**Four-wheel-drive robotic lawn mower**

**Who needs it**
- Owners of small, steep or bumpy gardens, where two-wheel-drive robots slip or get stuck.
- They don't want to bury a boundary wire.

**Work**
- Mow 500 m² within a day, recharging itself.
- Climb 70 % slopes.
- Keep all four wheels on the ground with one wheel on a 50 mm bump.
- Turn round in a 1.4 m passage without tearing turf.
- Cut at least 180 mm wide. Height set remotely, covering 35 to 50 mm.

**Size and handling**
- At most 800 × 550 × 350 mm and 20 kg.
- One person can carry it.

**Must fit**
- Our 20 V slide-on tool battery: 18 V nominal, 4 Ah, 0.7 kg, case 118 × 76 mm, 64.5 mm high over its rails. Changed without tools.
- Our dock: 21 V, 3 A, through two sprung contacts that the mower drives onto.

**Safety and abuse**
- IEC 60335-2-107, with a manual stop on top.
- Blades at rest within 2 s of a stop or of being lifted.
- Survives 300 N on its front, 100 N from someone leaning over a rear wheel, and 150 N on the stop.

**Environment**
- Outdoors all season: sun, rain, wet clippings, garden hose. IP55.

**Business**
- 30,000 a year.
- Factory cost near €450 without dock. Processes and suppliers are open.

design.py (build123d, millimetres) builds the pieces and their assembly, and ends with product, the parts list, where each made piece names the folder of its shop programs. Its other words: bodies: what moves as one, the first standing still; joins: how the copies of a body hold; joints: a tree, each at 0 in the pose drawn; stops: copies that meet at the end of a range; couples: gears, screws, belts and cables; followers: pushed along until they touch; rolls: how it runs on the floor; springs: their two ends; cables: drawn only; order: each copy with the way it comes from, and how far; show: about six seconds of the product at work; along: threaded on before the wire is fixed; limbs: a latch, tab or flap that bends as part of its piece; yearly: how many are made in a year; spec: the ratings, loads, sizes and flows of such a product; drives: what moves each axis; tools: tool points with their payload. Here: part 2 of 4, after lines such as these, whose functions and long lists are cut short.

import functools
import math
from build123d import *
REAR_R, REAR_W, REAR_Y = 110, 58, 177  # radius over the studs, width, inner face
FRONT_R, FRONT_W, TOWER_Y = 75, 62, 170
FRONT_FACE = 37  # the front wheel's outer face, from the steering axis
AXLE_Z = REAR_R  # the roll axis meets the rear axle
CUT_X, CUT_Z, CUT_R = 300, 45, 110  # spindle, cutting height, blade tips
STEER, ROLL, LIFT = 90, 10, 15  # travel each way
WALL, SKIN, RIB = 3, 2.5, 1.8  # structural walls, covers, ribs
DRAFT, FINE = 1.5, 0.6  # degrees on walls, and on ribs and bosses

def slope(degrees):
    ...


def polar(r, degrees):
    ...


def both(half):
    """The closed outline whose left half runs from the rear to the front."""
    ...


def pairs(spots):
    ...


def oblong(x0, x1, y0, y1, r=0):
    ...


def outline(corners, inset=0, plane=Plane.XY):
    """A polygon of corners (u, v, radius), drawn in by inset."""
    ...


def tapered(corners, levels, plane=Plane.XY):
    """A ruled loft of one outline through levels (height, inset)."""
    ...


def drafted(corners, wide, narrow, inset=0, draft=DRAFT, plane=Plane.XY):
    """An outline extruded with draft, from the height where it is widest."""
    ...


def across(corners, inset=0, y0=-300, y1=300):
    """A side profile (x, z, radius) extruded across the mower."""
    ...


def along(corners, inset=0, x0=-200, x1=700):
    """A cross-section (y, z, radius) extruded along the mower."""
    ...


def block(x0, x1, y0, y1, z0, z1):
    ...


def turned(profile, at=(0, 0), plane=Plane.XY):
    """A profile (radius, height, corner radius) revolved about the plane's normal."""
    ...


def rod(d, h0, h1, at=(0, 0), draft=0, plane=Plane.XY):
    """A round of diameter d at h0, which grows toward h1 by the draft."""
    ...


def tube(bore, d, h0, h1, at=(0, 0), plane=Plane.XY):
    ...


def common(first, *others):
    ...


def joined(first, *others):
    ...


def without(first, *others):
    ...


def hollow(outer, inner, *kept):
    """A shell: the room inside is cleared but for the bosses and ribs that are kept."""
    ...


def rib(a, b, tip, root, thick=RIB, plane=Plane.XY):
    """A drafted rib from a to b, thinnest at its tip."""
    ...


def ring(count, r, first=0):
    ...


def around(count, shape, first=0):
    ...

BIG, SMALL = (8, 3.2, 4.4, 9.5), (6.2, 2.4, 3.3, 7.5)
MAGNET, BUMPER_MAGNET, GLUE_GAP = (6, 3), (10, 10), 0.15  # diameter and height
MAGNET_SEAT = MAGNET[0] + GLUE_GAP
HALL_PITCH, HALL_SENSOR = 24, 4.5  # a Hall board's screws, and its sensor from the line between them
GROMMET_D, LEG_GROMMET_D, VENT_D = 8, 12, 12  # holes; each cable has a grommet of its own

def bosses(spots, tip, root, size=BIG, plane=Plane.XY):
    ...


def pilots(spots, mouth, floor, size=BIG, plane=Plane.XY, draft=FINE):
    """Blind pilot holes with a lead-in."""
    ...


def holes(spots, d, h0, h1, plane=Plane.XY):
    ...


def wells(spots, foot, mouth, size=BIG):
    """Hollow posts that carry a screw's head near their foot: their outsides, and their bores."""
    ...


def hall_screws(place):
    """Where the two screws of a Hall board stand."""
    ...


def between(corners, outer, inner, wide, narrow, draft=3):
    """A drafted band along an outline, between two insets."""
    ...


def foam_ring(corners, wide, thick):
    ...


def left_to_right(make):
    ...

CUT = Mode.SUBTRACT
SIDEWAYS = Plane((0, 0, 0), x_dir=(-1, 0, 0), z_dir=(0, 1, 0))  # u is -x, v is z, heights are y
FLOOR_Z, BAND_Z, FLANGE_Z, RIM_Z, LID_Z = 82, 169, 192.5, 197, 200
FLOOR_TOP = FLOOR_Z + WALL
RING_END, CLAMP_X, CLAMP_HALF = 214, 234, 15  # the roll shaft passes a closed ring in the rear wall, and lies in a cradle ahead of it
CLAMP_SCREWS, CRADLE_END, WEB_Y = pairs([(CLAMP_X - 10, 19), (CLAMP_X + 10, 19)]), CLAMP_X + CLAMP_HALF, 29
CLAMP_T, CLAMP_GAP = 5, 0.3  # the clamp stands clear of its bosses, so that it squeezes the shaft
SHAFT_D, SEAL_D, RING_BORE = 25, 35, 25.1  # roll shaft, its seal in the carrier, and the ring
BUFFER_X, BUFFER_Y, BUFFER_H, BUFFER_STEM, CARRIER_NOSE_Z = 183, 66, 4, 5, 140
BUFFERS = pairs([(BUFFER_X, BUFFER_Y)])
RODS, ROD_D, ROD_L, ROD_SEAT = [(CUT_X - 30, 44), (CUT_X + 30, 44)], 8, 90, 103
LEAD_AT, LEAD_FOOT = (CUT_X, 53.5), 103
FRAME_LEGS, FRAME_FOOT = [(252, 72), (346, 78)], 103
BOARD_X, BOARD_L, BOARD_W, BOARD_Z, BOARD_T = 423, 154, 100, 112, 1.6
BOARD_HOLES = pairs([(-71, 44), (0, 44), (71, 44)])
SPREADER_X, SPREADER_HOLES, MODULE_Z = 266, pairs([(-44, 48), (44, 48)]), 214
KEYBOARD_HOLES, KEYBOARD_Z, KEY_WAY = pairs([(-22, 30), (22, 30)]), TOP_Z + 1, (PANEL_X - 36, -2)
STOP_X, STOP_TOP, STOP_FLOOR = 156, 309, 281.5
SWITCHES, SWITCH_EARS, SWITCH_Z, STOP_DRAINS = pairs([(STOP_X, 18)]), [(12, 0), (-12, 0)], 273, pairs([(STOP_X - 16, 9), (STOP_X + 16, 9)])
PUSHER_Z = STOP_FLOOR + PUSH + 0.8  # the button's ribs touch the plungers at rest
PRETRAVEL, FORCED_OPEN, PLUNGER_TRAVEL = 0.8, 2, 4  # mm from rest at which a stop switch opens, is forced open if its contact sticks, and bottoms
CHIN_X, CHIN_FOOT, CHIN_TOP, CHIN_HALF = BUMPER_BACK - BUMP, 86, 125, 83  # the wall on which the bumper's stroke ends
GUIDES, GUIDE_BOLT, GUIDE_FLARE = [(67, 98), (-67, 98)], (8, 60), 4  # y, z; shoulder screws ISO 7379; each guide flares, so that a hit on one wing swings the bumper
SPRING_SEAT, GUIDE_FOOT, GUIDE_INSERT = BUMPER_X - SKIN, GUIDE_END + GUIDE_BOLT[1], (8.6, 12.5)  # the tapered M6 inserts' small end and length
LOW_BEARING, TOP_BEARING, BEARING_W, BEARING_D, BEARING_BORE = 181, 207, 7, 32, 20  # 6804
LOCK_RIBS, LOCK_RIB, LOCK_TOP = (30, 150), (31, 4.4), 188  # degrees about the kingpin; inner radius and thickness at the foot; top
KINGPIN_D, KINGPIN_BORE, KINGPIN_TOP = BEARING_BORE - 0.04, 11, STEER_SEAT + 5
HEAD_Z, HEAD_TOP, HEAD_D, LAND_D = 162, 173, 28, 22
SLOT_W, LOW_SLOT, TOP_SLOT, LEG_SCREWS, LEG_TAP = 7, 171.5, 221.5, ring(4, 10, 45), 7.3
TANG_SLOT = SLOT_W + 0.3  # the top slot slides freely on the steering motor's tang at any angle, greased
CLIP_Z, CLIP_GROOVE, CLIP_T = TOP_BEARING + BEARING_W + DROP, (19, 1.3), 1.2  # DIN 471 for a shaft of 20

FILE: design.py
def make_kingpin():
    r, (groove, wide), c = KINGPIN_D / 2, CLIP_GROOVE, 0.5
    with BuildPart() as pin:
        with BuildSketch(Plane.XZ):
            Polygon((KINGPIN_BORE / 2, HEAD_Z), (HEAD_D / 2 - c, HEAD_Z), (HEAD_D / 2, HEAD_Z + c), (HEAD_D / 2, HEAD_TOP), (LAND_D / 2, HEAD_TOP), (LAND_D / 2, LOW_BEARING - 0.3),
                    (LAND_D / 2 - 0.3, LOW_BEARING), (r, LOW_BEARING), (r, CLIP_Z), (groove / 2, CLIP_Z), (groove / 2, CLIP_Z + wide), (r, CLIP_Z + wide), (r, KINGPIN_TOP - 1),
                    (r - 1, KINGPIN_TOP), (KINGPIN_BORE / 2, KINGPIN_TOP), align=None)
        revolve(axis=Axis.Z)
        add([block(-w / 2, w / 2, -20, 20, z0, z1) for w, z0, z1 in ((SLOT_W, HEAD_Z - 1, LOW_SLOT), (TANG_SLOT, TOP_SLOT, KINGPIN_TOP + 1))]
            + holes(LEG_SCREWS, 4, HEAD_Z - 1, HEAD_Z + LEG_TAP) + holes(LEG_SCREWS, 3.3, HEAD_Z, HEAD_Z + LEG_TAP + 1.5), mode=CUT)
    return pin.part


# the leg, about the steering axis; the wheel lies toward +y
COLLAR_R, COLLAR_Z, COLLAR_TOP, FLUTE_TOP, FLUTES = 43, 158, 195, 182, 12
LEG_HALF, LEG_IN, LEG_BACK, LEG_TOP, LEG_FOOT, CAST = 37, -45, -72, 188, 50, 3.5
AXLE_SEAT, AXLE_WALL, SPOT_D, LEAD_WALL, LEAD_Z = -47, -51, 22, 1 - COLLAR_R, 170.5
CUP_DRAINS, PLUG, PLUG_AT = [(30, 0), (-30, 0)], (10, 44), (-62, 104)  # the motor's plug lies behind the cover, at y and z
GATE_FLAT = COLLAR_R + 0.1
LEG_COVER_SCREWS = [(20, 112), (-20, 150)]  # -x, z


def leg_front(d=0):
    lean = slope(1)
    half = [(LEG_HALF - (COLLAR_Z - LEG_FOOT) * lean, LEG_FOOT, 30), (LEG_HALF, COLLAR_Z), (LEG_HALF - (LEG_TOP - COLLAR_Z) * lean * 1.5, LEG_TOP, 3)]
    return half + [(-x, *rest) for x, *rest in half[::-1]]


def leg_back(shift=0):
    """All that lies outboard of the leg's inboard face."""
    return along([(LEG_BACK + shift, 0), (LEG_BACK + shift, 173, 6), (LEG_BACK + 21 + shift, 194), (60, 194), (60, 0)], 0, -90, 90)


def leg_pocket():
    """What the side core forms: the channel for the lead and the axle's nut, the hollow of the arm, and the holes in their floors."""
    channel = drafted(leg_front(), -110, AXLE_WALL, CAST + 0.8 - 58 * slope(2.2), 2.2, SIDEWAYS)
    arm = without(drafted(oblong(-31, 31, COLLAR_Z + CAST, LEG_TOP - 5.2, 2), AXLE_WALL - 1, -31, 0, 2.5, SIDEWAYS), rod(-2 * LEAD_WALL, 0, 200))
    room = without(joined(channel, arm), *[rod(6.6, LEG_BACK + SKIN, AXLE_WALL + 1, at, 2.5, SIDEWAYS) for at in LEG_COVER_SCREWS])
    flats = common(rod(12.2, AXLE_SEAT + 3, AXLE_WALL - 1, (0, FRONT_R), 2, SIDEWAYS), drafted(oblong(-5.4, 5.4, 60, 90), AXLE_WALL - 1, AXLE_SEAT + 3, 0, 2, SIDEWAYS))
    return joined(room, flats, rod(LEG_GROMMET_D - 0.5, -35, -44, (0, LEAD_Z), 3, SIDEWAYS))


def leg_casting():
    side = [(-80, 40), (LEG_IN - (COLLAR_Z - 40) * slope(1), 40), (LEG_IN, COLLAR_Z, 4), (-10, COLLAR_Z), (-10, 200), (-80, 200)]
    flute = drafted(oblong(COLLAR_R - 2, COLLAR_R + 5, -5.5, 5.5, 1), FLUTE_TOP + 2, COLLAR_Z - 1, 0, 1)
    collar = turned([(0, COLLAR_Z), (COLLAR_R + 0.6, COLLAR_Z), (COLLAR_R, FLUTE_TOP), (COLLAR_R - 2.2, FLUTE_TOP + 0.8), (COLLAR_R - 2.5, COLLAR_TOP), (0, COLLAR_TOP)])
    with BuildPart() as leg:
        add(common(Solid.extrude(outline(leg_front(), 0, SIDEWAYS.offset(-80)), (0, 75, 0)), along(side, 0, -60, 60), leg_back()))
        add(without(collar, *around(FLUTES, flute, 180 / FLUTES)))
        add([turned([(0, HEAD_Z + 0.6), (COLLAR_R - 6.2, HEAD_Z + 0.6, 2), (COLLAR_R - 5.1, COLLAR_TOP + 1), (0, COLLAR_TOP + 1)]), leg_pocket()], mode=CUT)
        inner, thick = LOCK_RIB
        lock_rib = drafted(oblong(inner, COLLAR_R - 3, -thick / 2, thick / 2), HEAD_Z, LOCK_TOP)
        add([lock_rib.rotate(Axis.Z, way) for way in LOCK_RIBS])
    return leg.part


def make_front_leg():
    with BuildPart() as leg:
        add(leg_casting())
        add(block(GATE_FLAT, COLLAR_R + 2, -10, 10, COLLAR_Z - 1, COLLAR_TOP), mode=CUT)  # where the gate is milled off
        add([rod(HEAD_D + 0.1, HEAD_Z, HEAD_Z + 5), rod(SPOT_D, AXLE_SEAT, -40, (0, FRONT_R), 0, SIDEWAYS)] + holes(LEG_SCREWS + CUP_DRAINS, 4.5, COLLAR_Z - 1, HEAD_Z + 1)
            + holes(LEG_COVER_SCREWS, 3, LEG_BACK, LEG_BACK + SKIN + 8, SIDEWAYS) + holes(LEG_COVER_SCREWS, 2.5, LEG_BACK, LEG_BACK + SKIN + 10, SIDEWAYS), mode=CUT)
    return leg.part


def make_leg_cover():
    with BuildPart() as cover:
        add(common(drafted(leg_front(), LEG_BACK - 1, AXLE_WALL, CAST + 0.3, 2.2, SIDEWAYS), leg_back()))
        add([leg_back(SKIN)] + holes(LEG_COVER_SCREWS, 3.4, LEG_BACK - 1, LEG_BACK + 4, SIDEWAYS), mode=CUT)
    return cover.part


# wheels are built about their axis z, from the inner face outward; a lobe of the cap points along +y
LOBES, LOBE_AT, NOTCH_AT, TREAD_W = 5, 90, 126, 55.6
FRONT_BARREL, FRONT_TREAD, FRONT_SCREW_R, HUB_FACE, DISH_R, DISH_Z = 67.5, 70.3, 49, 52, 36, 58
FRONT_CAP_SCREWS = ring(3, 22, 90)
FRONT_RIM = [(0, 0), (FRONT_BARREL, 0), (FRONT_BARREL - 0.9, 54), (61.5, 59), (61.4, FRONT_W), (0, FRONT_W)]


def studs(rows, tread, tip, base, first, pitch, flank):
    """Blunt pyramids in rows of four and three in turn."""
    out, crest = [], 1.7
    foot = crest + (tip - tread + 1) * slope(flank)  # the flanks lean enough to leave a tool of four segments
    for k in range(rows):
        for z in [first + (n + k % 2 / 2) * pitch for n in range(4 - k % 2)]:
            stud = Solid.make_loft([outline(oblong(-u, u, z - v, z + v), 0, Plane.YZ.offset(x)).outer_wire() for x, u, v in ((tread - 1, foot, base / 2), (tip, crest, base / 4))], ruled=True)
            out.append(stud.rotate(Axis.Z, k * 360 / rows))
    return out


def make_front_rim():
    screws = ring(LOBES, FRONT_SCREW_R, NOTCH_AT)
    outsides, bores = wells(screws, HUB_FACE, FRONT_W - 1, (8, 0, 4.5, 9))
    room = [(0, -1), (FRONT_BARREL - 2.6, -1), (FRONT_BARREL - 3.5, 52.8), (59.2, 57.6), (59.1, FRONT_W - 2.6), (DISH_R + 2.6, FRONT_W - 2.6), (DISH_R + 2, DISH_Z - SKIN), (0, DISH_Z - SKIN)]
    with BuildPart() as rim:
        add(hollow(turned(FRONT_RIM), turned(room), *outsides, *around(LOBES, rib((55.5, 0), (70, 0), 14, FRONT_W, 1.4), LOBE_AT)))
        add([rod(2 * DISH_R - 1, DISH_Z, FRONT_W + 1, draft=6)] + bores + holes(FRONT_CAP_SCREWS, SMALL[2], HUB_FACE, FRONT_W), mode=CUT)
    return rim.part


def make_front_tyre():
    with BuildPart() as tyre:
        add(turned([(60, 0), (FRONT_TREAD - 1, 0), (FRONT_TREAD, 1.5), (FRONT_TREAD - 0.8, TREAD_W), (63, FRONT_W), (60, FRONT_W)]))
        add(studs(28, FRONT_TREAD - 0.6, FRONT_R, 9, 8, 13.5, 39.5))
        add(turned(FRONT_RIM), mode=CUT)
    return tyre.part


def make_front_cap():
    notches = lambda d: [rod(24 + 2 * d, -2, 12, at, 8) for at in ring(LOBES, 53, NOTCH_AT)]
    outer = turned([(0, 0), (47, 0), (46.8, 3, 1.5), (37.5, 8.4, 3), (31, 8.4, 1), (29, 7.2, 1), (0, 7.2)])
    inner = turned([(0, -1), (44.9, -1), (44.5, 1.7), (36.8, 6.3), (31.6, 6.3), (29.6, 5.1), (0, 5.1)])
    with BuildPart() as cap:
        add(hollow(without(outer, *notches(0)), without(inner, *notches(2.1))))
        add(bosses(FRONT_CAP_SCREWS, DISH_Z - FRONT_W, 6, SMALL))
        add(pilots(FRONT_CAP_SCREWS, DISH_Z - FRONT_W, 5.1, SMALL), mode=CUT)
    return cap.part


def make_wheel_cover():
    r = FRONT_BARREL - 2.9
    with BuildPart() as cover:
        add(turned([(10, 0), (r, 0), (r - 0.25, 9), (r - 2.2, 9), (r - 2.5, SKIN), (10, SKIN)]))
        add(holes(ring(LOBES, FRONT_SCREW_R, LOBE_AT), 4.5, -1, 4), mode=CUT)
    return cover.part


# ================================================================ rear carrier and rear wheels
CARRIER_BACK, CARRIER_FRONT, CARRIER_Y, ROOF_Z, BOX_FRONT, LIP = -76, 194, 174, 190, 86, 3
CARRIER = both([(CARRIER_BACK, 130, 20), (-56, CARRIER_Y, 16), (54, CARRIER_Y, 16), (74, 134, 30), (116, 86, 30), (CARRIER_FRONT, 84, 14)])
PAN_RIM, PAN_DRAFT = AXLE_Z - 0.2, 3
GASKET_T, GASKET_Z, TONGUE_Z, PAN_GROOVE = 2, AXLE_Z - 3, AXLE_Z - 1.6, (1.2, 4.8)  # the shell's tongue squeezes the foam 30 % in the pan's groove
BOX_SCREWS, NOSE_BOX_SCREWS = pairs([(-47, 150), (47, 150), (-56, 80)]), pairs([(100, 34), (176.5, 30)])
GEARBOX_Y, GEARBOX_D, HUB_D, LUG_X, LUG_Y, LUG_T = 148, 42, 36, 33, 7, 4
LUG_SCREWS = pairs([(s * LUG_X, GEARBOX_Y + LUG_Y) for s in (1, -1)])
BUSH_D, BUSH_L, BUSH_FLANGE, BUSH_BACK, BUSH_FRONT = 28, 19.5, 1.5, 112, 178
BUSH_RIBS = (BUSH_BACK + 1.5, BUSH_BACK + BUSH_L - 2, BUSH_FRONT - BUSH_L + 2, BUSH_FRONT - 1.5)
BAY, BAY_END = oblong(-43, 43, 116, ROOF_Z - WALL, 5), 56  # for 20 V slide packs up to 120 x 82 x 68
FINGER_HALF, FINGER_END = 60, -30  # the mouth is wider, so that a hand grips the pack by both sides
BAY_WAYS = {"plus": (14, 180.5), "thermistor": (0, 180.5), "minus": (-14, 180.5)}  # y, z
SOCKET_SCREWS, GUARD_SCREWS, COVER_SCREWS = pairs([(-34, 29), (36, 29)]), [(-26, 138), (26, 138)], pairs([(-24, 86), (40, 80)])
HINGE_X, HINGE_D, HINGE_Y, HATCH_HALF, RIDGE_X = -82, 4.4, FINGER_HALF + 10, FINGER_HALF + 7, -61
RIDGE_TOP = ROOF_Z + 1.6  # the ridge that the hatch's latch catches


def carrier_ways():
    """Where the motor flanges and the roll shaft's seal pass between pan and shell."""
    return [rod(HUB_D + 0.1, s * (GEARBOX_Y + 8), s * 180, (0, AXLE_Z), 0, SIDEWAYS) for s in (1, -1)] + [rod(SEAL_D, 184, 200, (0, AXLE_Z), 0, Plane.YZ)]


def seal_collar(parting, end):
    """Half of the seat of the shaft's seal, outside the wall."""
    return common(rod(SEAL_D + 5, CARRIER_FRONT - LIP - 2, 200, (0, AXLE_Z), 0, Plane.YZ), drafted(CARRIER, parting, end))


def carrier_beds():
    return [rod(BUSH_D, BUSH_BACK - 1, BUSH_FRONT + 1, (0, AXLE_Z), 0, Plane.YZ), rod(HINGE_D + 0.5, -HINGE_Y - 7, HINGE_Y + 7, (-HINGE_X, AXLE_Z), 0, SIDEWAYS)]


def hinge_lugs(tip, root):
    return [rib((HINGE_X - 5.5, y), (CARRIER_BACK + 5, y), tip, root, 4) for y in (HINGE_Y, -HINGE_Y)]


def make_carrier_pan():
    body = lambda d: drafted(CARRIER, PAN_RIM + d, FLOOR_Z + d, LIP + d, PAN_DRAFT)
    screws = BOX_SCREWS + NOSE_BOX_SCREWS + LUG_SCREWS
    with BuildPart() as pan:
        add([body(0), drafted(CARRIER, PAN_RIM, GASKET_Z - 2), seal_collar(PAN_RIM, FLOOR_Z)])
        kept = [rib((x, -100), (x, 100), AXLE_Z - 1, FLOOR_Z, 2.2) for x in BUSH_RIBS]
        kept += [rib((-30, s * y), (30, s * y), AXLE_Z - 1, FLOOR_Z, 2.2) for y in (70, 162) for s in (1, -1)]
        kept += [rib((x, -180), (x, 180), FLOOR_TOP + 12, FLOOR_Z) for x in (LUG_X, -LUG_X)] + [rib((-80, y), (BUSH_RIBS[0], y), FLOOR_TOP + 10, FLOOR_Z) for y in (22, -22)]
        add(without(body(WALL), *kept), mode=CUT)
        add(bosses(screws, AXLE_Z, FLOOR_Z + 1) + hinge_lugs(AXLE_Z - 7, PAN_RIM))
        add(between(CARRIER, PAN_GROOVE[0] - 0.1, PAN_GROOVE[1] + 0.1, AXLE_Z, GASKET_Z, 1), mode=CUT)
        add(carrier_ways() + carrier_beds() + [rod(GEARBOX_D + 0.2, s * 60, s * 80, (0, AXLE_Z), 0, SIDEWAYS) for s in (1, -1)] + pilots(screws, AXLE_Z, FLOOR_TOP), mode=CUT)
    return pan.part


def bay():
    """The battery bay with its wide mouth, which a side core forms from behind."""
    mouth = [(math.copysign(FINGER_HALF, y), z, r) for y, z, r in BAY]
    return joined(*[drafted(section, CARRIER_BACK - 40, end, -40 * slope(FINE), FINE, Plane.YZ) for section, end in ((BAY, BAY_END), (mouth, FINGER_END))])


def bay_ways():
    return [rod(GROMMET_D, BAY_END + 2 * WALL, BAY_END - 1, at, 1, Plane.YZ) for at in BAY_WAYS.values()]


@functools.cache
def shell_body(d=0):
    side = [(-100, 90), (-100, ROOF_Z), (BOX_FRONT - 2, ROOF_Z, 6), (BOX_FRONT, CARRIER_NOSE_Z, 4), (220, CARRIER_NOSE_Z), (220, 90)]
    return common(drafted(CARRIER, AXLE_Z - d, ROOF_Z + 1, LIP + d), across(side, d))


def make_carrier_shell():
    tall, low = wells(BOX_SCREWS, AXLE_Z, ROOF_Z), wells(NOSE_BOX_SCREWS, AXLE_Z, CARRIER_NOSE_Z)
    above = pairs(GUARD_SCREWS) + COVER_SCREWS
    with BuildPart() as shell:
        add([shell_body(), drafted(CARRIER, AXLE_Z, AXLE_Z + WALL), seal_collar(AXLE_Z, CARRIER_NOSE_Z), between(CARRIER, PAN_GROOVE[0] + 0.15, PAN_GROOVE[1] - 0.15, AXLE_Z, TONGUE_Z)])
        half = [(-90, FINGER_HALF + 2), (FINGER_END + SKIN, FINGER_HALF + 1.4), (FINGER_END + SKIN, 44.4), (BAY_END + WALL, 43.6)]
        tunnel = drafted(both(half), ROOF_Z + 5, 113.5, -1.7, FINE)
        kept = [tunnel] + tall[0] + low[0] + bosses(above, ROOF_Z - 14, ROOF_Z) + [rib((x, -100), (x, 100), AXLE_Z + 0.3, CARRIER_NOSE_Z, 2.2) for x in BUSH_RIBS]
        add(without(shell_body(WALL), *kept), mode=CUT)
        add(hinge_lugs(AXLE_Z + 7, AXLE_Z) + [across([(RIDGE_X - 5, ROOF_Z - 1), (RIDGE_X - 5, ROOF_Z), (RIDGE_X - 1, RIDGE_TOP), (RIDGE_X, RIDGE_TOP), (RIDGE_X, ROOF_Z - 1)], 0, -9, 9)])
        add([common(bay(), block(CARRIER_BACK - 1, 99, -99, 99, 0, 300))] + bay_ways() + carrier_ways() + carrier_beds() + tall[1] + low[1] + pilots(above, ROOF_Z, ROOF_Z - 12)
            + holes(SOCKET_SCREWS, 4.5, ROOF_Z - 6, ROOF_Z + 1) + holes(BUFFERS, BUFFER_STEM, CARRIER_NOSE_Z - 4, CARRIER_NOSE_Z + 1), mode=CUT)
    return shell.part


def gasket_strip(keep):
    """The pan's groove within a region; the strip's ends press on the motor flanges and on the shaft's seal."""
    with BuildSketch() as strip:
        add(outline(CARRIER, PAN_GROOVE[0]))
        add(outline(CARRIER, PAN_GROOVE[1]), mode=CUT)
        add(outline(keep), mode=Mode.INTERSECT)
    return strip.sketch


def make_rear_gasket():
    with BuildPart() as gasket:
        extrude(gasket_strip([(-99, -200), (0.5 - HUB_D / 2, -200), (0.5 - HUB_D / 2, 200), (-99, 200)]), GASKET_T, dir=(0, 0, 1))
    return gasket.part


def make_front_gasket():
    with BuildPart() as gasket:
        extrude(gasket_strip(oblong(HUB_D / 2 - 0.5, 220, SEAL_D / 2 - 0.4, 200)), GASKET_T, dir=(0, 0, 1))
    return gasket.part


HATCH_TOP, LATCH_HALF, HATCH_LIP = RIDGE_TOP + 2.2, 10, oblong(2 - HATCH_HALF, HATCH_HALF - 2, 113.6, ROOF_Z - 0.3, 5)
HATCH_FOAM, HATCH_GAP, TAB_X, TAB_TOP = 3, 1.9, RIDGE_X - 5, HATCH_TOP + 7.5  # the gasket free and squeezed, and the latch's tab


def latch_window():
    return drafted(oblong(-LATCH_HALF - 0.7, LATCH_HALF + 0.7, ROOF_Z - 1, RIDGE_TOP + 0.45), HINGE_X - 1, RIDGE_X + 0.1, 0, FINE, Plane.YZ)


def latch_wide(profile):
    return common(across(profile), drafted(oblong(-LATCH_HALF, LATCH_HALF, 150, 220), HINGE_X, RIDGE_X + 5, 0, 1, Plane.YZ))


def behind_tab():
    return latch_wide([(HINGE_X, HATCH_TOP - 0.5), (RIDGE_X + 2, HATCH_TOP - 0.5), (RIDGE_X + 2, TAB_TOP - 1), (TAB_X + 1, TAB_TOP - 1), (TAB_X, TAB_TOP), (HINGE_X, TAB_TOP + 0.4)])


def make_battery_hatch():
    face, lip = oblong(-HATCH_HALF, HATCH_HALF, AXLE_Z, HATCH_TOP, 1), HATCH_LIP
    tab = [(RIDGE_X + 1, HATCH_TOP + 0.3), (RIDGE_X + 1, TAB_TOP - 2.6), (TAB_X, TAB_TOP - 2.3), (TAB_X, TAB_TOP), (RIDGE_X + 4, TAB_TOP - 0.3)]  # a finger lifts it from behind
    latch = [(HINGE_X, HATCH_TOP), *tab, (RIDGE_X + 4, ROOF_Z + 1.6),
             (RIDGE_X + 1.2, ROOF_Z + 0.25), (RIDGE_X + 0.1, ROOF_Z + 0.2), (RIDGE_X + 0.1, RIDGE_TOP + 0.2), (HINGE_X, RIDGE_TOP + 0.2)]
    with BuildPart() as hatch:
        add(drafted(face, HINGE_X, HINGE_X + SKIN, 0, 1, Plane.YZ))
        add(without(drafted(lip, HINGE_X + 1, CARRIER_BACK + 8, 0, 1, Plane.YZ), tapered(lip, [(HINGE_X, 2.3), (CARRIER_BACK + 9, 2)], Plane.YZ), Pos(-HATCH_GAP, 0, 0) * shell_body()))
        add([rod(HINGE_D, -HINGE_Y - 3, HINGE_Y + 3, (-HINGE_X, AXLE_Z), 0, SIDEWAYS), latch_wide(latch)])
        add(latch_window(), mode=CUT)
    return hatch.part


def make_hatch_gasket():
    return foam_ring([(y, z - AXLE_Z, r) for y, z, r in HATCH_LIP], 4, HATCH_FOAM)


REAR_COVER = both([(-54, 120, 12), (60, 126, 8), (71, 144, 6), (97, 142, 8), (118, 101, 12), (171, 66, 10)])
REAR_TOP, REAR_KNEE, REAR_FALL = 220, 110, 6.7
REAR_EDGE = [(-99, ROOF_Z), (74, ROOF_Z), (75, 172), (114, 172), (134, 188), (220, 189)]
REAR_SIDE = [(-99, 100), (-99, REAR_TOP - (REAR_KNEE + 99) * slope(REAR_FALL)), (REAR_KNEE, REAR_TOP), (220, REAR_TOP), (220, 100)]
RED_SCREWS = pairs([(120, 34), (146, 34)])


@functools.cache
def rear_cover_body(d=0):
    return common(tapered(REAR_COVER, [(170 - d, d), (207, d + 0.9), (REAR_TOP + 1, d + 2.4)]), across(REAR_SIDE, d))


def under_rear_cover():
    return across(REAR_EDGE + [(220, 100), (-99, 100)])


def make_rear_cover():
    outsides, bores = wells(COVER_SCREWS, ROOF_Z, REAR_TOP)
    with BuildPart() as cover:
        add(hollow(rear_cover_body(), rear_cover_body(SKIN), *outsides, *[rib((x, -150), (x, 150), ROOF_Z + 2, REAR_TOP, 1.4) for x in (10, 88)]))
        add([under_rear_cover()] + bores + holes(RED_SCREWS, SMALL[2], REAR_TOP - 4, REAR_TOP + 1), mode=CUT)
    return cover.part


RED, RED_TOP = oblong(45, 160, -63, 63, 14), 237


def red_body(d=0):
    side = [(30, 190), (41, 205), (62, RED_TOP, 26), (200, RED_TOP), (200, 190)]
    return common(tapered(RED, [(205 - d, d), (RED_TOP - 4 - d / 2, d + 1.2), (RED_TOP + 2, d + 7)]), across(side, d))


def make_red_cover():
    with BuildPart() as cover:
        add(hollow(red_body(), red_body(SKIN), *bosses(RED_SCREWS, REAR_TOP - 1, RED_TOP, SMALL)))
        add([rear_cover_body()] + pilots(RED_SCREWS, REAR_TOP, RED_TOP - SKIN, SMALL), mode=CUT)
    return cover.part


GUARD, GUARD_TOP, PILLAR_Y = [(-56, 146, 3), (66, 146, 3), (66, 230, 4), (-40, 230, 6), (-56, 219, 6)], 255, 169
GUARD_EDGE = [(-99, 236), (-20, 241), (24, 242, 8), (56, 226), (120, 226)]


def guard_body(d=0):
    side = [(-80, 170), (-80, GUARD_TOP), (34, GUARD_TOP, 12), (90, 230), (90, 170)]
    bevelled = tapered(side, [(-140, d), (d * 0.4 - 223, d), (-233 - d * 0.6, d + 6)], Plane.XZ)  # along its outer edge
    return common(drafted(GUARD, ROOF_Z - d, 260, d, 1), bevelled)


def under_guard():
    """All below the mudguard's outer edge, outboard of its pillar."""
    return common(across(GUARD_EDGE + [(120, 120), (-99, 120)]), along([(PILLAR_Y - 2, 100), (PILLAR_Y, 260), (300, 260), (300, 100)]))


def make_left_mudguard():
    with BuildPart() as guard:
        wall = along([(PILLAR_Y - 2.8, ROOF_Z - 5), (PILLAR_Y - 0.94, ROOF_Z - 5), (PILLAR_Y, 260), (PILLAR_Y - 3.7, 260)])
        add(hollow(guard_body(), guard_body(SKIN), wall, *[rib((x, 140), (x, 240), 244, 260, 1.4) for x in (-22, 14)]))
        add(drafted(oblong(-38, 38, 129, 147.5, 4), ROOF_Z, ROOF_Z + WALL))  # foot
        add([under_guard()] + holes(GUARD_SCREWS, BIG[2], ROOF_Z - 1, ROOF_Z + 4), mode=CUT)
    return guard.part


def make_right_mudguard():
    return left_to_right(make_left_mudguard)


# the motor flange, from the gearbox's face outward
PLATE, PLATE_T, MOTOR_BOLTS, HUB_TOP, WHEEL_BEARING, WHEEL_BEARING_D = 48, 6, pairs([(18, 18), (-18, 18)]), 27, 12, 28  # 6001
O_RING_Z, O_RING_GROOVE = 21.5, (33, 2.6)


def flange_casting():
    with BuildPart() as flange:
        add(drafted(oblong(-PLATE / 2, PLATE / 2, -PLATE / 2, PLATE / 2, 5), 0, PLATE_T, 0, 2))
        add(tapered([(-LUG_X - 6, -LUG_T, 1), (LUG_X + 6, -LUG_T, 1), (LUG_X + 6, 0, 1), (-LUG_X - 6, 0, 1)], [(0, 0), (2 * LUG_Y, 0.35)]))
        add(rod(HUB_D + 0.6, HUB_TOP, PLATE_T - 1, draft=1))
        add(turned([(0, -1), (11.9, -1), (12.5, WHEEL_BEARING + 0.5), (WHEEL_BEARING_D / 2 - 1, WHEEL_BEARING + 0.5), (WHEEL_BEARING_D / 2 - 0.3, HUB_TOP + 1), (0, HUB_TOP + 1)]), mode=CUT)
    return flange.part


def make_motor_flange():
    r, seat, (groove, wide) = HUB_D / 2, WHEEL_BEARING_D / 2, O_RING_GROOVE
    with BuildPart() as flange:
        add(flange_casting())
        add(turned([(0, WHEEL_BEARING), (seat, WHEEL_BEARING), (seat, HUB_TOP - 0.5), (seat + 0.5, HUB_TOP), (r, HUB_TOP), (r, O_RING_Z + wide / 2), (groove / 2, O_RING_Z + wide / 2),
                    (groove / 2, O_RING_Z - wide / 2), (r, O_RING_Z - wide / 2), (r, PLATE_T + 0.5), (r + 6.2, PLATE_T + 0.5), (r + 6.2, HUB_TOP + 2), (0, HUB_TOP + 2)]), mode=CUT)
        add(holes(MOTOR_BOLTS, 4, -1, PLATE_T + 1) + holes([(LUG_X, LUG_Y), (-LUG_X, LUG_Y)], 4.5, -LUG_T - 1, 1, SIDEWAYS), mode=CUT)
    return flange.part


REAR_BARREL, REAR_TREAD, RECESS_R, WEB_Z, HUB_Z, CAP_Z, HEXAGON = 101, 103.8, 66, 36, 14, 49, 10
REAR_RIM = [(0, 0), (REAR_BARREL, 0), (REAR_BARREL - 0.9, 52), (97.5, 54.6), (86, 55.4), (85.6, REAR_W), (0, REAR_W)]
NOTCH_R, CAP_LIP, HOOK_HALF = 50, (52, 1.6), 4
SPLINES, SPLINE_ROOT, SPLINE_TIP, HUB_ENDS = 8, 19, 23, (HUB_Z - 0.5, WEB_Z + 0.5)  # the steel hub stands proud of the shaft's end, so that the screw clamps it
HUB_HEXAGON = HEXAGON + 0.15  # as sintered, it slips onto the shaft


def hub_blank(z0, z1):
    """The outside of the rear wheel's hub: splines, and a plain neck below them."""
    with BuildPart() as hub:
        with BuildSketch(Plane.XY.offset(HUB_Z + 3)) as section:
            with PolarLocations(0, SPLINES // 2, angular_range=180):
                Rectangle(SPLINE_TIP + 2, 4)
            Circle(SPLINE_TIP / 2, mode=Mode.INTERSECT)
            Circle(SPLINE_ROOT / 2)
            fillet(section.vertices(), 0.5)
        extrude(amount=z1 - HUB_Z - 3)
        add(rod(SPLINE_ROOT, z0, HUB_Z + 4))
    return hub.part


def make_rear_hub():
    with BuildPart() as hub:
        add(hub_blank(*HUB_ENDS))
        with BuildSketch(Plane.XY.offset(HUB_ENDS[0])):
            RegularPolygon(HUB_HEXAGON / 2, 6, major_radius=False)
        extrude(amount=HUB_ENDS[1] - HUB_ENDS[0], mode=CUT)
    return hub.part


def hook_windows():
    return around(LOBES, block(CAP_LIP[0] - 3.5, CAP_LIP[0] + 0.3, -HOOK_HALF - 0.3, HOOK_HALF + 0.3, WEB_Z - 0.5, CAP_Z + CAP_LIP[1] + 0.1), NOTCH_AT)


def make_rear_rim():
    top, (lip, thick) = WEB_Z + WALL, CAP_LIP
    room = [(0, -1), (REAR_BARREL - 2.8, -1), (REAR_BARREL - 3.7, 50.8), (96, 52), (83.4, 52.7), (83, REAR_W - 2.8), (RECESS_R + 2.8, REAR_W - 2.8), (RECESS_R + 1, WEB_Z), (0, WEB_Z)]
    hook = [(lip + 0.3, top - 1), (lip + 2.1, top - 1), (lip + 1.8, CAP_Z + 5.5), (lip + 0.8, CAP_Z + 5.5), (lip - 0.6, CAP_Z + thick + 0.8), (lip - 0.6, CAP_Z + thick + 0.1), (lip + 0.3, CAP_Z + thick + 0.1)]
    seat = hub_blank(HUB_Z - 1, HUB_ENDS[1])
    with BuildPart() as rim:
        add(hollow(turned(REAR_RIM), turned(room), rod(SPLINE_TIP + 4, HUB_Z, WEB_Z + 1, draft=FINE), *around(2 * LOBES, rib((7, 0), (105, 0), HUB_Z + 4, REAR_W), 0)))
        add(without(turned([(0, top), (RECESS_R - 1.8, top), (RECESS_R, REAR_W - 1), (RECESS_R + 2, REAR_W + 1), (0, REAR_W + 1)]), *around(LOBES, rib((52, 0), (70, 0), CAP_Z, WEB_Z), LOBE_AT)), mode=CUT)
        add(around(LOBES, common(across(hook), drafted(oblong(40, 60, -HOOK_HALF, HOOK_HALF), top - 1, CAP_Z + 6, 0, 1)), NOTCH_AT))
        add(hook_windows() + [seat, rod(SPLINE_ROOT - 0.6, WEB_Z, top + 1, draft=2)], mode=CUT)
    return rim.part


def make_rear_tyre():
    with BuildPart() as tyre:
        add(turned([(84, 0), (REAR_TREAD - 1, 0), (REAR_TREAD, 1.5), (REAR_TREAD - 0.6, TREAD_W), (101.5, 57), (87, REAR_W), (84, REAR_W)]))
        add(studs(32, REAR_TREAD - 0.5, REAR_R, 10, 7, 14.4, 34.5))
        add(turned(REAR_RIM), mode=CUT)
    return tyre.part


def make_rear_cap():
    notch = [(NOTCH_R, -11, 2), (70, -21), (70, 21), (NOTCH_R, 11, 2)]
    notches = lambda d: around(LOBES, tapered(notch, [(-2, -d), (20, -d - 1.5)]), NOTCH_AT)
    outer = turned([(0, 0), (61, 0), (60.8, 7, 1.5), (50, 12.5, 2), (45.5, 12.5, 2), (31, 9.5, 1), (28, 17.5, 2), (0, 17.5)])
    inner = turned([(0, -1), (58.9, -1), (58.7, 5.7), (49.4, 10.3), (45.7, 10.3), (29.7, 7), (26.5, 15.3), (0, 15.3)])
    with BuildPart() as cap:
        add(hollow(without(outer, *notches(0)), without(inner, *notches(2.1))))
        add(around(LOBES, block(NOTCH_R - 1, CAP_LIP[0], -6, 6, 0, CAP_LIP[1]), NOTCH_AT))
    return cap.part


# the roll joint
SHAFT_BACK, SHAFT_FRONT, SHAFT_BORE, SHAFT_GROOVE, KEY_GROOVE = 103, CRADLE_END, 18, (23.9, 1.3), (22, 3)  # DIN 471 for a shaft of 25
CLIPS = (BUSH_BACK - BUSH_FLANGE - 0.1 - SHAFT_GROOVE[1], BUSH_FRONT + BUSH_FLANGE + 0.1)
KEY_X, SHAFT_RING_X, SHAFT_RING_GROOVE = CLAMP_X + 5, RING_END - 4, (22, 2.6)  # an O-ring 22 x 2 seals the shaft in the tub's ring


def make_roll_shaft():
    """About z, from its rear end."""
    with BuildPart() as shaft:
        add(tube(SHAFT_BORE, SHAFT_D, 0, SHAFT_FRONT - SHAFT_BACK))
        chamfer(shaft.edges().filter_by(GeomType.CIRCLE), 1)
        add([tube(SHAFT_GROOVE[0], 30, x - SHAFT_BACK, x - SHAFT_BACK + SHAFT_GROOVE[1]) for x in CLIPS], mode=CUT)
        add([tube(d, 30, x - SHAFT_BACK - wide / 2, x - SHAFT_BACK + wide / 2) for x, (d, wide) in ((KEY_X, KEY_GROOVE), (SHAFT_RING_X, SHAFT_RING_GROOVE))], mode=CUT)
    return shaft.part


def make_pivot_clamp():
    """About the middle of its bed; the shaft runs along x."""
    half, spots = CLAMP_HALF, [(x - CLAMP_X, y) for x, y in CLAMP_SCREWS]
    with BuildPart() as clamp:
        plate = oblong(-half, half, -25, 25, 4)
        add([drafted(plate, 0, CLAMP_T), common(rod(SHAFT_D + 2 * WALL, -30, 30, plane=Plane.YZ), drafted(plate, 0, 20))])
        add(common(rib((0, -24), (0, 24), 18, 1, 2.2), along([(-24, 0), (-24, CLAMP_T + 1), (-8, 18), (8, 18), (24, CLAMP_T + 1), (24, 0)])))
        key = KEY_X - CLAMP_X
        add([without(rod(SHAFT_D, -30, 30, plane=Plane.YZ), tube(KEY_GROOVE[0] + 0.3, 30, key - 1.4, key + 1.4, plane=Plane.YZ))] + holes(spots, BIG[2], -1, CLAMP_T + 1), mode=CUT)
    return clamp.part


# ================================================================ cutter and lift, about the spindle
CUP_D, CUP_Z, CUP_TOP, EAR_Z, CUP_HOLE, GUIDE_BORE = 72, 72, 148, ROD_SEAT + LIFT, 38, 8.2
MOTOR_SCREWS, SHIELD_SCREWS = ring(3, 25, 30), ring(3, 25, 90)  # each set goes into holes of its own in the blade motor's face
NUT_D, NUT_L, LIFT_MAGNET, MAGNET_TOP = 14, 12, (-50, 30), CUP_TOP + 10  # at the top of the lift the magnet's post passes through the frame
CUP_RING, CUP_GROOVE = (58, 1.5), (2, 1.15)  # O-ring under the motor, outside its screws; width and depth of its groove
FRAME_Z, FRAME_SOCKET = 168, CUP_TOP + LIFT

MODULE, GEAR_TEETH, PINION_TEETH, GEAR_Z, GEAR_W, LEAD_D, LEAD_PITCH, JOURNAL_D = 1, 36, 18, 174, 6, 10, 1.5, 6
LIFT_MOTOR_AT = (LEAD_AT[0], LEAD_AT[1] + MODULE * (GEAR_TEETH + PINION_TEETH) / 2)
LIFT_BOLTS = [(8.5, 0), (-8.5, 0)]
DISC_R, DISC_Z, DISC_SEAT, BLADE_R, BLADES, HUB_BOLTS = 95, CUT_Z + 1.2, 55, 83, 3, ring(3, 13, 30)
LIFT_HALL = Pos(CUT_X + LIFT_MAGNET[0] + HALL_SENSOR, LIFT_MAGNET[1], FRAME_Z + WALL + 7) * Rot(0, 0, -90)
INSERT_D, INSERT_L = 6.3, 7.2  # under the head; it goes right through, so that the blade screw's shoulder bears on brass
BLADE_L, BLADE_W, BLADE_T, BLADE_HOLE, BEVEL = 35, 18, 0.7, 6.3, 20


def on_spindle(spot):
    return spot[0] - CUT_X, spot[1]


def cup_moulding():
    rods, lead = [on_spindle(at) for at in RODS], on_spindle(LEAD_AT)
    plate = [(-41, -41, 40), (41, -41, 40), (41, 53, 9), (12, 64, 12), (-12, 64, 12), (-58, 44, 8), (-58, 22, 8), (-41, 12, 6)]
    with BuildPart() as cup:
        add([rod(CUP_D, CUP_Z, CUP_TOP - 1, draft=0.5), drafted(plate, CUP_TOP, CUP_TOP - WALL)])
        add([rod(ROD_D + 5, EAR_Z, CUP_TOP - 1, at, FINE) for at in rods] + [rod(NUT_D + 6, CUP_TOP - NUT_L - 2, CUP_TOP - 1, lead, FINE), rod(9, MAGNET_TOP, CUP_TOP - 1, LIFT_MAGNET, FINE)])
        add([rib((x * 0.6, y * 0.6), (x, y), z, CUP_TOP - 1, 2.2) for (x, y), z in ((rods[0], EAR_Z + 1), (rods[1], EAR_Z + 1), (lead, CUP_TOP - NUT_L))])
        add([rod(CUP_D - 2 * SKIN, CUP_Z + WALL, CUP_TOP + 1, draft=0.5), rod(CUP_HOLE, CUP_Z - 1, CUP_Z + 4)] + holes(MOTOR_SCREWS + SHIELD_SCREWS, 4.5, CUP_Z - 1, CUP_Z + 4), mode=CUT)
        add(tube(CUP_RING[0], CUP_RING[0] + 2 * CUP_GROOVE[0], CUP_Z + WALL - CUP_GROOVE[1], CUP_Z + WALL + 1), mode=CUT)
        add([rod(ROD_D - 1, EAR_Z - 1, CUP_TOP + 1, at, FINE) for at in rods] + [rod(NUT_D - 0.08, CUP_TOP - NUT_L, CUP_TOP + 1, lead), rod(LEAD_D + 0.3, EAR_Z, CUP_TOP, lead)], mode=CUT)
        add([rod(MAGNET_SEAT, MAGNET_TOP - MAGNET[1], MAGNET_TOP + 1, LIFT_MAGNET), rod(4.4, MAGNET_TOP - MAGNET[1] - 2, CUP_TOP - WALL - 1, LIFT_MAGNET, FINE)], mode=CUT)
    return cup.part


def make_motor_cup():
    with BuildPart() as cup:
        add(cup_moulding())
        add(holes([on_spindle(at) for at in RODS], GUIDE_BORE, EAR_Z - 1, CUP_TOP + 1), mode=CUT)
    return cup.part


def make_lift_frame():
    plan = [(238, 12, 5), (263, 12, 5), (275, 33, 5), (358, 33, 5), (358, 96.5, 8), (288, 95.6, 20), (238, 85, 8)]
    top, hall = FRAME_Z + WALL, [(at.X, at.Y) for at in hall_screws(LIFT_HALL)]
    outsides, bores = wells(FRAME_LEGS, FRAME_FOOT, top)
    with BuildPart() as frame:
        add(hollow(drafted(plan, top, FRAME_SOCKET + 1), drafted(plan, FRAME_SOCKET, FRAME_Z, 2.2, 1)))
        add(outsides + [rod(ROD_D + 5, z, FRAME_Z + 1, at, FINE) for at in RODS for z in (FRAME_SOCKET, FLOOR_TOP + ROD_L + 2.2)] + bosses(hall, top + 7, top - 1, SMALL))
        add(bores + pilots(RODS, FRAME_SOCKET, FLOOR_TOP + ROD_L + 0.1, (0, ROD_D + 0.38)) + pilots(hall, top + 7, top - 1.5, SMALL) + holes([LEAD_AT], JOURNAL_D + 0.2, FRAME_Z - 1, top + 1)
            + holes([(CUT_X + LIFT_MAGNET[0], LIFT_MAGNET[1])], 11, FRAME_Z - 1, top + 1) + holes([LIFT_MOTOR_AT], 7.2, FRAME_Z - 1, top + 1)
            + holes([(LIFT_MOTOR_AT[0] + x, LIFT_MOTOR_AT[1]) for x, _ in LIFT_BOLTS], 3.4, FRAME_Z - 1, top + 1), mode=CUT)
    return frame.part


LEAD_BOTTOM, LEAD_TOP, LEAD_SHOULDER, LEAD_FLAT, RELIEF = LEAD_FOOT - 8, GEAR_Z + GEAR_W + 2, FRAME_Z - 0.2, 2, (112, 116, 7.6)


def make_lead_screw():
    """M10 x 1.5 from the relief up to the top shoulder."""
    r, j, (low, high, neck) = LEAD_D / 2, JOURNAL_D / 2, RELIEF
    with BuildPart() as screw:
        with BuildSketch(Plane.XZ):
            Polygon((0, LEAD_BOTTOM), (j - 0.5, LEAD_BOTTOM), (j, LEAD_BOTTOM + 0.5), (j, LEAD_FOOT), (r, LEAD_FOOT), (r, low), (neck / 2, low), (neck / 2, high), (r, high), (r, LEAD_SHOULDER - 1),
                    (r - 1, LEAD_SHOULDER), (j, LEAD_SHOULDER), (j, LEAD_TOP - 0.5), (j - 0.5, LEAD_TOP), (0, LEAD_TOP), align=None)
        revolve(axis=Axis.Z)
        add(block(LEAD_FLAT, 6, -6, 6, GEAR_Z, LEAD_TOP + 1), mode=CUT)
    return screw.part


def gear_outline(teeth, backlash=0.15):
    """Involute teeth of 20 degrees, the first one along +x."""
    pitch = MODULE * teeth / 2
    base, root, tip = pitch * math.cos(math.radians(20)), pitch - 1.25 * MODULE, pitch + MODULE
    involute = lambda r: math.degrees(math.tan(a := math.acos(min(base / r, 1))) - a)
    half = lambda r: math.degrees((math.pi * MODULE - backlash) / 4 / pitch) + involute(pitch) - involute(r)
    flank, edges = [root, max(base, root + 0.2), pitch, tip], []
    for k in range(teeth):
        up, down = ([polar(r, k * 360 / teeth + s * half(r)) for r in flank] for s in (-1, 1))
        edges += [Edge.make_line(up[0], up[1]), Edge.make_three_point_arc(*up[1:]), Edge.make_line(up[3], down[3]), Edge.make_three_point_arc(*down[:0:-1]),
                  Edge.make_line(down[1], down[0]), Edge.make_line(down[0], polar(root, (k + 1) * 360 / teeth - half(root)))]
    return Face(Wire(edges))


def d_shaft(d, flat, h0, h1):
    return without(rod(d, h0, h1), block(flat, d, -d, d, h0 - 1, h1 + 1))


def make_lift_gear():
    with BuildPart() as gear:
        extrude(gear_outline(GEAR_TEETH), GEAR_W, dir=(0, 0, 1))
        add([turned([(5.6, z), (14.4, z), (14.5, face), (5.5, face)]) for z, face in (((GEAR_W - SKIN) / 2, -1), ((GEAR_W + SKIN) / 2, GEAR_W + 1))], mode=CUT)
        add(d_shaft(JOURNAL_D - 0.09, LEAD_FLAT, -1, GEAR_W + 1), mode=CUT)
    return gear.part


def make_lift_pinion():
    with BuildPart() as pinion:
        extrude(gear_outline(PINION_TEETH), GEAR_W, dir=(0, 0, 1))
        add([turned([(4.2, 2), (5.6, 2), (5.7, GEAR_W + 1), (4.1, GEAR_W + 1)]), d_shaft(3.92, 1.5, -1, GEAR_W + 1)], mode=CUT)
    return pinion.part


SHIELD_R, SKIRT_Z = CUT_R + 8, CUT_Z - 4  # the skirt rides with the blades and ends below them
COMB_SLOTS, COMB_PITCH, COMB_W, COMB_TOP = 17, 7.5, 9, CUT_Z + 6  # in front it is a comb, which lets grass in and no finger


def comb():
    slot = rib((SHIELD_R - 6, 0), (SHIELD_R + 4, 0), COMB_TOP, SKIRT_Z - 1, COMB_W)
    return [slot.rotate(Axis.Z, (k - COMB_SLOTS // 2) * COMB_PITCH) for k in range(COMB_SLOTS)]


def make_shield():
    outside = [(CUP_HOLE / 2, CUP_Z), (33.5, CUP_Z, 2), (36, 61, 3), (SHIELD_R - 0.6, 59.5, 7), (SHIELD_R, SKIRT_Z)]
    inside = [(SHIELD_R - SKIN, SKIRT_Z), (SHIELD_R - 0.6 - SKIN, 57.2, 4.7), (34, 58.7, 4), (31.5, CUP_Z - SKIN, 0.6), (CUP_HOLE / 2, CUP_Z - SKIN)]
    with BuildPart() as shield:
        add(turned(outside + inside))
        add(comb() + holes(SHIELD_SCREWS, 4.5, CUP_Z - 4, CUP_Z + 1), mode=CUT)
        add(around(3, drafted(oblong(10, 30.2, -5.2, 5.2, 5), CUP_Z + 1, CUP_Z - 4, 0, 1), 30), mode=CUT)  # for the heads of the motor's screws
    return shield.part


SPIGOT_D, HUB_FLANGE, HUB_BOSS, SET_SCREW_Z, SPINDLE_D = 14, (36, 7), (18, 71), 66.5, 8
HUB_FOOT = DISC_SEAT - 2.5
SPINDLE_END = HUB_FOOT - CUP_Z - WALL  # from the motor's face


def make_disc_hub():
    (flange, thick), (boss, top), r = HUB_FLANGE, HUB_BOSS, SPINDLE_D / 2
    with BuildPart() as hub:
        with BuildSketch(Plane.XZ):
            Polygon((r, HUB_FOOT), (SPIGOT_D / 2 - 0.4, HUB_FOOT), (SPIGOT_D / 2, HUB_FOOT + 0.4), (SPIGOT_D / 2, DISC_SEAT), (flange / 2, DISC_SEAT), (flange / 2, DISC_SEAT + thick),
                    (boss / 2, DISC_SEAT + thick), (boss / 2, top - 0.5), (boss / 2 - 0.5, top), (r + 0.4, top), (r, top - 0.4), align=None)
        revolve(axis=Axis.Z)
        add(holes(HUB_BOLTS, 4, DISC_SEAT - 1, DISC_SEAT + thick + 1) + [rod(4, 0, boss, (0, SET_SCREW_Z), 0, Plane.YZ)], mode=CUT)
    return hub.part


def make_blade_disc():
    pivots, top = ring(BLADES, BLADE_R), DISC_Z + WALL
    with BuildPart() as disc:
        add(turned([(SPIGOT_D / 2 + 0.1, DISC_SEAT - WALL), (23, DISC_SEAT - WALL, 6), (46, DISC_Z, 10), (DISC_R, DISC_Z), (DISC_R - 0.1, top + 2), (DISC_R - 2.4, top + 2), (DISC_R - 2.6, top), (46.4, top, 7), (23.4, DISC_SEAT, 9), (SPIGOT_D / 2 + 0.1, DISC_SEAT)]))
        add([rod(11, DISC_Z + INSERT_L, top - 1, at, 1) for at in pivots] + around(2 * BLADES, rib((36, 0), (DISC_R - 1.6, 0), top + 1.8, top - 0.4), 30))
        add(holes(pivots, INSERT_D - 0.08, DISC_Z - 1, DISC_Z + INSERT_L + 1) + holes(HUB_BOLTS, 4.5, DISC_SEAT - 4, DISC_SEAT + 1), mode=CUT)
    return disc.part


def make_blade():
    tip, run = CUT_R - BLADE_R, BLADE_T / slope(BEVEL)
    with BuildPart() as blade:
        with BuildSketch():
            with Locations((tip - BLADE_L / 2, 0)):
                RectangleRounded(BLADE_L, BLADE_W, 1)
            Circle(BLADE_HOLE / 2, mode=CUT)
        extrude(amount=BLADE_T)
        add([along([(s * BLADE_W / 2, 0), (s * (BLADE_W / 2 - 2 * run), 2 * BLADE_T), (s * BLADE_W, 2 * BLADE_T), (s * BLADE_W, 0)], 0, -20, 40) for s in (1, -1)], mode=CUT)
    return blade.part


SCREW_HEAD, SCREW_SHOULDER, SCREW_THREAD, SCREW_SOCKET = (9.6, 2.4), (6, 1.2), 7.5, (2.5, 1.6)


def make_blade_screw():
    """A shoulder screw M4; the shoulder's end lies on z = 0 and the thread points down."""
    (head, high), (shoulder, long), (af, deep) = SCREW_HEAD, SCREW_SHOULDER, SCREW_SOCKET
    with BuildPart() as screw:
        add(turned([(0, long + high), (head / 2 - 0.6, long + high), (head / 2, long + high - 0.6), (head / 2, long), (shoulder / 2, long), (shoulder / 2, 0), (2, 0), (2, -SCREW_THREAD), (0, -SCREW_THREAD)]))
        with BuildSketch(Plane.XY.offset(long + high - deep)):
            RegularPolygon(af / 2, 6, major_radius=False)
        extrude(amount=deep, mode=CUT)
    return screw.part


# ================================================================ boards and springs
SPREADER, SPREADER_T, COMPUTER_HOLES = (104, 112), 2, pairs([(-29, 22), (29, 22)])
KEYBOARD, HALL_BOARD = (52, 70), (32, 16)
KEYPAD_SOCKETS, HALL_SOCKET = {"keypad": (-21.5, 6), "rain": (-21.5, -9)}, (0, 4.4)
SOCKETS = {"battery": (-70, 0), "thermistor": (-72, -17), "blade": (-13, 0), "left rear": (-55, 43), "left front": (-24, 43), "right rear": (-50, -43), "right front": (-19, -43),
           "left steering": (16, 43), "lift": (36, 43), "lift sensor": (52, 43), "left leg sensor": (62, 43), "right steering": (21, -43), "keypad": (42, -43), "computer": (61.5, -37.5),
           "stop": (-68, -30), "right leg sensor": (41, -34), "charging": (71, 22), "bumper sensor": (71, 8)}
STOP_SPRING, BUMPER_SPRING = (14, 0.9, STOP_TOP - SKIN - STOP_FLOOR), (15, 1.3, SPRING_SEAT - CHIN_X)  # outside, wire, fitted length


def plate(length, width, thick, corner, *drilled):
    with BuildPart() as part:
        with BuildSketch():
            RectangleRounded(length, width, corner)
            for spots, d in drilled:
                with Locations(*spots):
                    Circle(d / 2, mode=CUT)
        extrude(amount=thick)
    return part.part


def make_main_board():
    return plate(BOARD_L, BOARD_W, BOARD_T, 3, (BOARD_HOLES, 3.2))


def make_keypad_board():
    return plate(*KEYBOARD, BOARD_T, 3, (KEYBOARD_HOLES, 3.2))


def make_hall_board():
    return plate(*HALL_BOARD, BOARD_T, 2, ([(HALL_PITCH / 2, 0), (-HALL_PITCH / 2, 0)], 3.2))


def make_heat_spreader():
    return plate(*SPREADER, SPREADER_T, 6, (SPREADER_HOLES + COMPUTER_HOLES, 3.4))


def coil(outside, wire, length):  # the room that the coils take
    with BuildPart() as spring:
        add(tube(outside - 2 * wire, outside, 0, length))
    return spring.part


def make_stop_spring():
    return coil(*STOP_SPRING)


def make_bumper_spring():
    return coil(*BUMPER_SPRING)


# ================================================================ bought parts, to their catalogue sizes
SEALING_T = 1  # each screw that passes into a sealed room has a captive washer with a rubber lip


def solid(*added, cut=()):
    with BuildPart() as part:
        add(list(added))
        if cut:
            add(list(cut), mode=CUT)
    return part.part


def hexagon(flats, h0, h1):
    return Solid.extrude(outline(ring(6, flats / math.sqrt(3)), 0, Plane.XY.offset(h0)), (0, 0, h1 - h0))


def tapping_screw(d, length):
    head, high = 0.95 * d, 0.83 * d
    profile = [(0, -length), (d / 10, -length), (d / 2, 0.8 * d - length), (d / 2, 0), (head, 0), (head, 0.58 * high), (0.66 * head, high), (0, high)]
    return solid(turned(profile), cut=[hexagon(0.75 * d, 0.46 * high, high + 1)])


def sealing_screw(d, length):
    """The rubber lip of its captive washer lies on z = 0."""
    return solid(Pos(0, 0, SEALING_T) * tapping_screw(d, length), rod(2 * d, 0, SEALING_T))


def flanged_screw(d, length, flange):
    """A button head with a flange."""
    profile = [(0, -length), (0.39 * d, -length), (d / 2, 0.12 * d - length), (d / 2, 0), (flange / 2, 0), (flange / 2, 0.8), (0.9 * d, 0.9), (0.42 * d, 0.55 * d), (0, 0.55 * d)]
    return solid(turned(profile), cut=[hexagon(0.64 * d, 0.22 * d, d)])


def shoulder_screw():
    """ISO 7379; the shoulder's end lies on z = 0 and the thread points down."""
    d, long = GUIDE_BOLT
    return solid(rod(6, -11, 0), rod(d - 0.02, 0, long), rod(13, long, long + 5.5), cut=[hexagon(4, long + 2.2, long + 6)])


def stop_switch():
    """A sealed switch; its flange lies under z = 0, and its plunger stands up through a boot."""
    return solid(drafted(oblong(-15.5, 15.5, -4.5, 4.5, 4), 0, -3, 0, 0), block(-8, 8, -4.5, 4.5, -12, 0), rod(7, 0, 5),
                 cut=holes(SWITCH_EARS, SMALL[2], -4, 1) + [rod(4.06, -3, 6), rod(6.1, -4 - PLUNGER_TRAVEL, -2)])


def stop_plunger():
    top = PUSHER_Z - SWITCH_Z
    return solid(turned([(0, -4), (3, -4), (3, -2), (2, -2), (2, top, 0.8), (0, top)]))


def capsule(d, length):
    """An in-line plug or fuse holder, whose two halves screw together."""
    r = d / 2
    return solid(turned([(0, 0), (r - 2, 0), (r - 0.6, 7), (r - 0.6, length * 0.35), (r, length * 0.35), (r, length * 0.65), (r - 0.6, length * 0.65), (r - 0.6, length - 7), (r - 2, length), (0, length)]))


def vent():
    r = VENT_D / 2
    return solid(turned([(0, 5), (r + 2, 5, 1), (r + 2, 0), (r + 0.1, 0), (r + 0.1, -4), (r - 0.6, -5), (r - 2, -5), (r - 2, 3), (0, 3)]))


def cable_bush():
    r = SHAFT_BORE / 2
    return solid(turned([(r - 1.2, -1.5, 1), (r + 1.5, -1.5), (r + 1.5, 0), (r + 0.03, 0), (r + 0.03, 7.5), (r - 0.4, 8), (r - 1.2, 8)]))


def button_screw(d, length):
    head, high = {3: (2.85, 1.65), 4: (3.8, 2.2), 6: (5.25, 3.3)}[d]
    profile = [(0, -length), (0.39 * d, -length), (d / 2, 0.12 * d - length), (d / 2, 0), (head, 0), (head, 0.15 * high), (0.9 * head, 0.4 * high), (0.42 * head, high), (0, high)]
    return solid(turned(profile), cut=[hexagon(0.64 * d, 0.4 * high, high + 1)])


def cap_screw(d, length):
    return solid(rod(d, -length, 0), rod(1.75 * d, 0, d), cut=[hexagon(0.75 * d, 0.45 * d, d + 1)])


def nut(d, flats, high):
    return solid(hexagon(flats, 0, high), cut=[rod(d, -1, high + 1)])


def washer(bore, d, thick):
    return solid(tube(bore, d, 0, thick))


def lip_seal(bore, d, wide, under=0.4):
    """Its back lies on z = 0. Lip and rubber jacket are drawn free: the lip under the shaft's size, the jacket 0.3 over the seat's."""
    r, R = bore / 2, d / 2 + 0.15
    return solid(turned([(r - under / 2, wide - 1.5), (r + 1, 0), (R, 0), (R, wide - 0.4), (R - 0.4, wide), (R - 1.4, wide), (R - 1.4, 1.5), (r + 2, 1.5), (r + 1.6, wide - 0.5), (r + 0.6, wide - 0.5)]))


def flanged_bush():
    r, R = SHAFT_D / 2 + 0.04, BUSH_D / 2
    return solid(turned([(r + 0.5, -BUSH_FLANGE), (R + 3.5, -BUSH_FLANGE), (R + 3.5, 0), (R, 0), (R, BUSH_L - 0.5), (R - 0.5, BUSH_L), (r, BUSH_L), (r, 0.5 - BUSH_FLANGE)]))


def circlip(groove, thick):
    r = groove / 2
    return solid(tube(groove, groove + 4.6, 0, thick), block(r + 1, r + 4.2, -4.5, 4.5, 0, thick), cut=[block(0, r + 6, -1, 1, -1, 2)] + holes([(r + 2.4, 2.8), (r + 2.4, -2.8)], 1.8, -1, 2))


def grommet(hole, bore):  # the pierced hole isn't drawn
    """Its collar lies on z = 0, and its body goes down through the wall; the cable pierces the membrane, which closes round it."""
    r = hole / 2
    return solid(turned([(0, 2), (r + 2, 2), (r + 2, 0), (r + 0.2, 0), (r + 0.2, -4), (r - 0.6, -5), (bore / 2, -5), (bore / 2, 1.2), (0, 1.2)]))


def headed_insert():
    r, top = INSERT_D / 2, INSERT_L + 1
    return solid(turned([(2.1, 0), (r, 0), (r, INSERT_L), (r + 0.8, INSERT_L), (r + 0.8, top), (2, top), (2, 1), (2.1, 1)]))


def retainer(shaft, d):
    """A push-on ring, whose six tongues bite the shaft."""
    return solid(tube(shaft - 0.08, d, 0, 0.25), cut=around(6, block(0, 0.75 * shaft, -0.3, 0.3, -1, 1), 30))


def buffer():
    r = BUFFER_STEM / 2 + 0.1
    return solid(turned([(0, -6), (r - 0.8, -6), (r, -4.5), (r, 0), (6, 0), (5.05, BUFFER_H), (0, BUFFER_H)]))


SHAFT_END = REAR_Y + WEB_Z - GEARBOX_Y
REAR_MOTOR_L = 100


def rear_gearmotor():
    body = turned([(0, -REAR_MOTOR_L), (17, -REAR_MOTOR_L), (GEARBOX_D / 2, 4 - REAR_MOTOR_L), (GEARBOX_D / 2, -50), (20, -50), (20, -47), (GEARBOX_D / 2, -47), (GEARBOX_D / 2, 0), (11, 0), (11, 2.5), (0, 2.5)])
    return solid(body, drafted(oblong(-23, 23, -23, 23, 4), 0, -4, 0, 0), cut=[rod(12.1, -14, 4)] + holes(MOTOR_BOLTS, 4.4, -5, 1))


def rear_gearmotor_shaft():
    lead_in = turned([(0, 30), (7, 30), (7, SHAFT_END - 2.4), (4.6, SHAFT_END), (0, SHAFT_END)])
    return solid(rod(12, -14, REAR_Y + HUB_ENDS[0] - GEARBOX_Y), common(hexagon(HEXAGON, 30, SHAFT_END), lead_in), cut=[rod(6, SHAFT_END - 15, SHAFT_END + 1)])


INNER_FACE = FRONT_FACE - FRONT_W  # the front wheel's inner face, from the steering axis
AXLE_SHOULDER, AXLE_L, AXLE_NUT, HUB_EAR = AXLE_SEAT - INNER_FACE, 21, 10.8, 8.5


def hub_motor_axle():
    flats = common(rod(12, AXLE_SHOULDER - AXLE_L, AXLE_SHOULDER), block(-5, 5, -7, 7, -60, 0))
    return solid(turned([(0, AXLE_SHOULDER), (8.5, AXLE_SHOULDER), (8.5, 12), (36, 12), (36, 42), (0, 42)]), flats)


def hub_motor_shell():
    profile = [(8.7, SKIN), (54, SKIN), (54, SKIN + HUB_EAR), (42, SKIN + HUB_EAR), (42, HUB_FACE - HUB_EAR), (54, HUB_FACE - HUB_EAR), (54, HUB_FACE), (0, HUB_FACE), (0, 42.2), (36.2, 42.2), (36.2, 11.8), (8.7, 11.8)]
    return solid(turned(profile), cut=holes(ring(LOBES, FRONT_SCREW_R, NOTCH_AT), 4, HUB_FACE - HUB_EAR - 1, HUB_FACE + 1)
                 + holes(ring(LOBES, FRONT_SCREW_R, LOBE_AT), 4, 0, SKIN + HUB_EAR + 1))
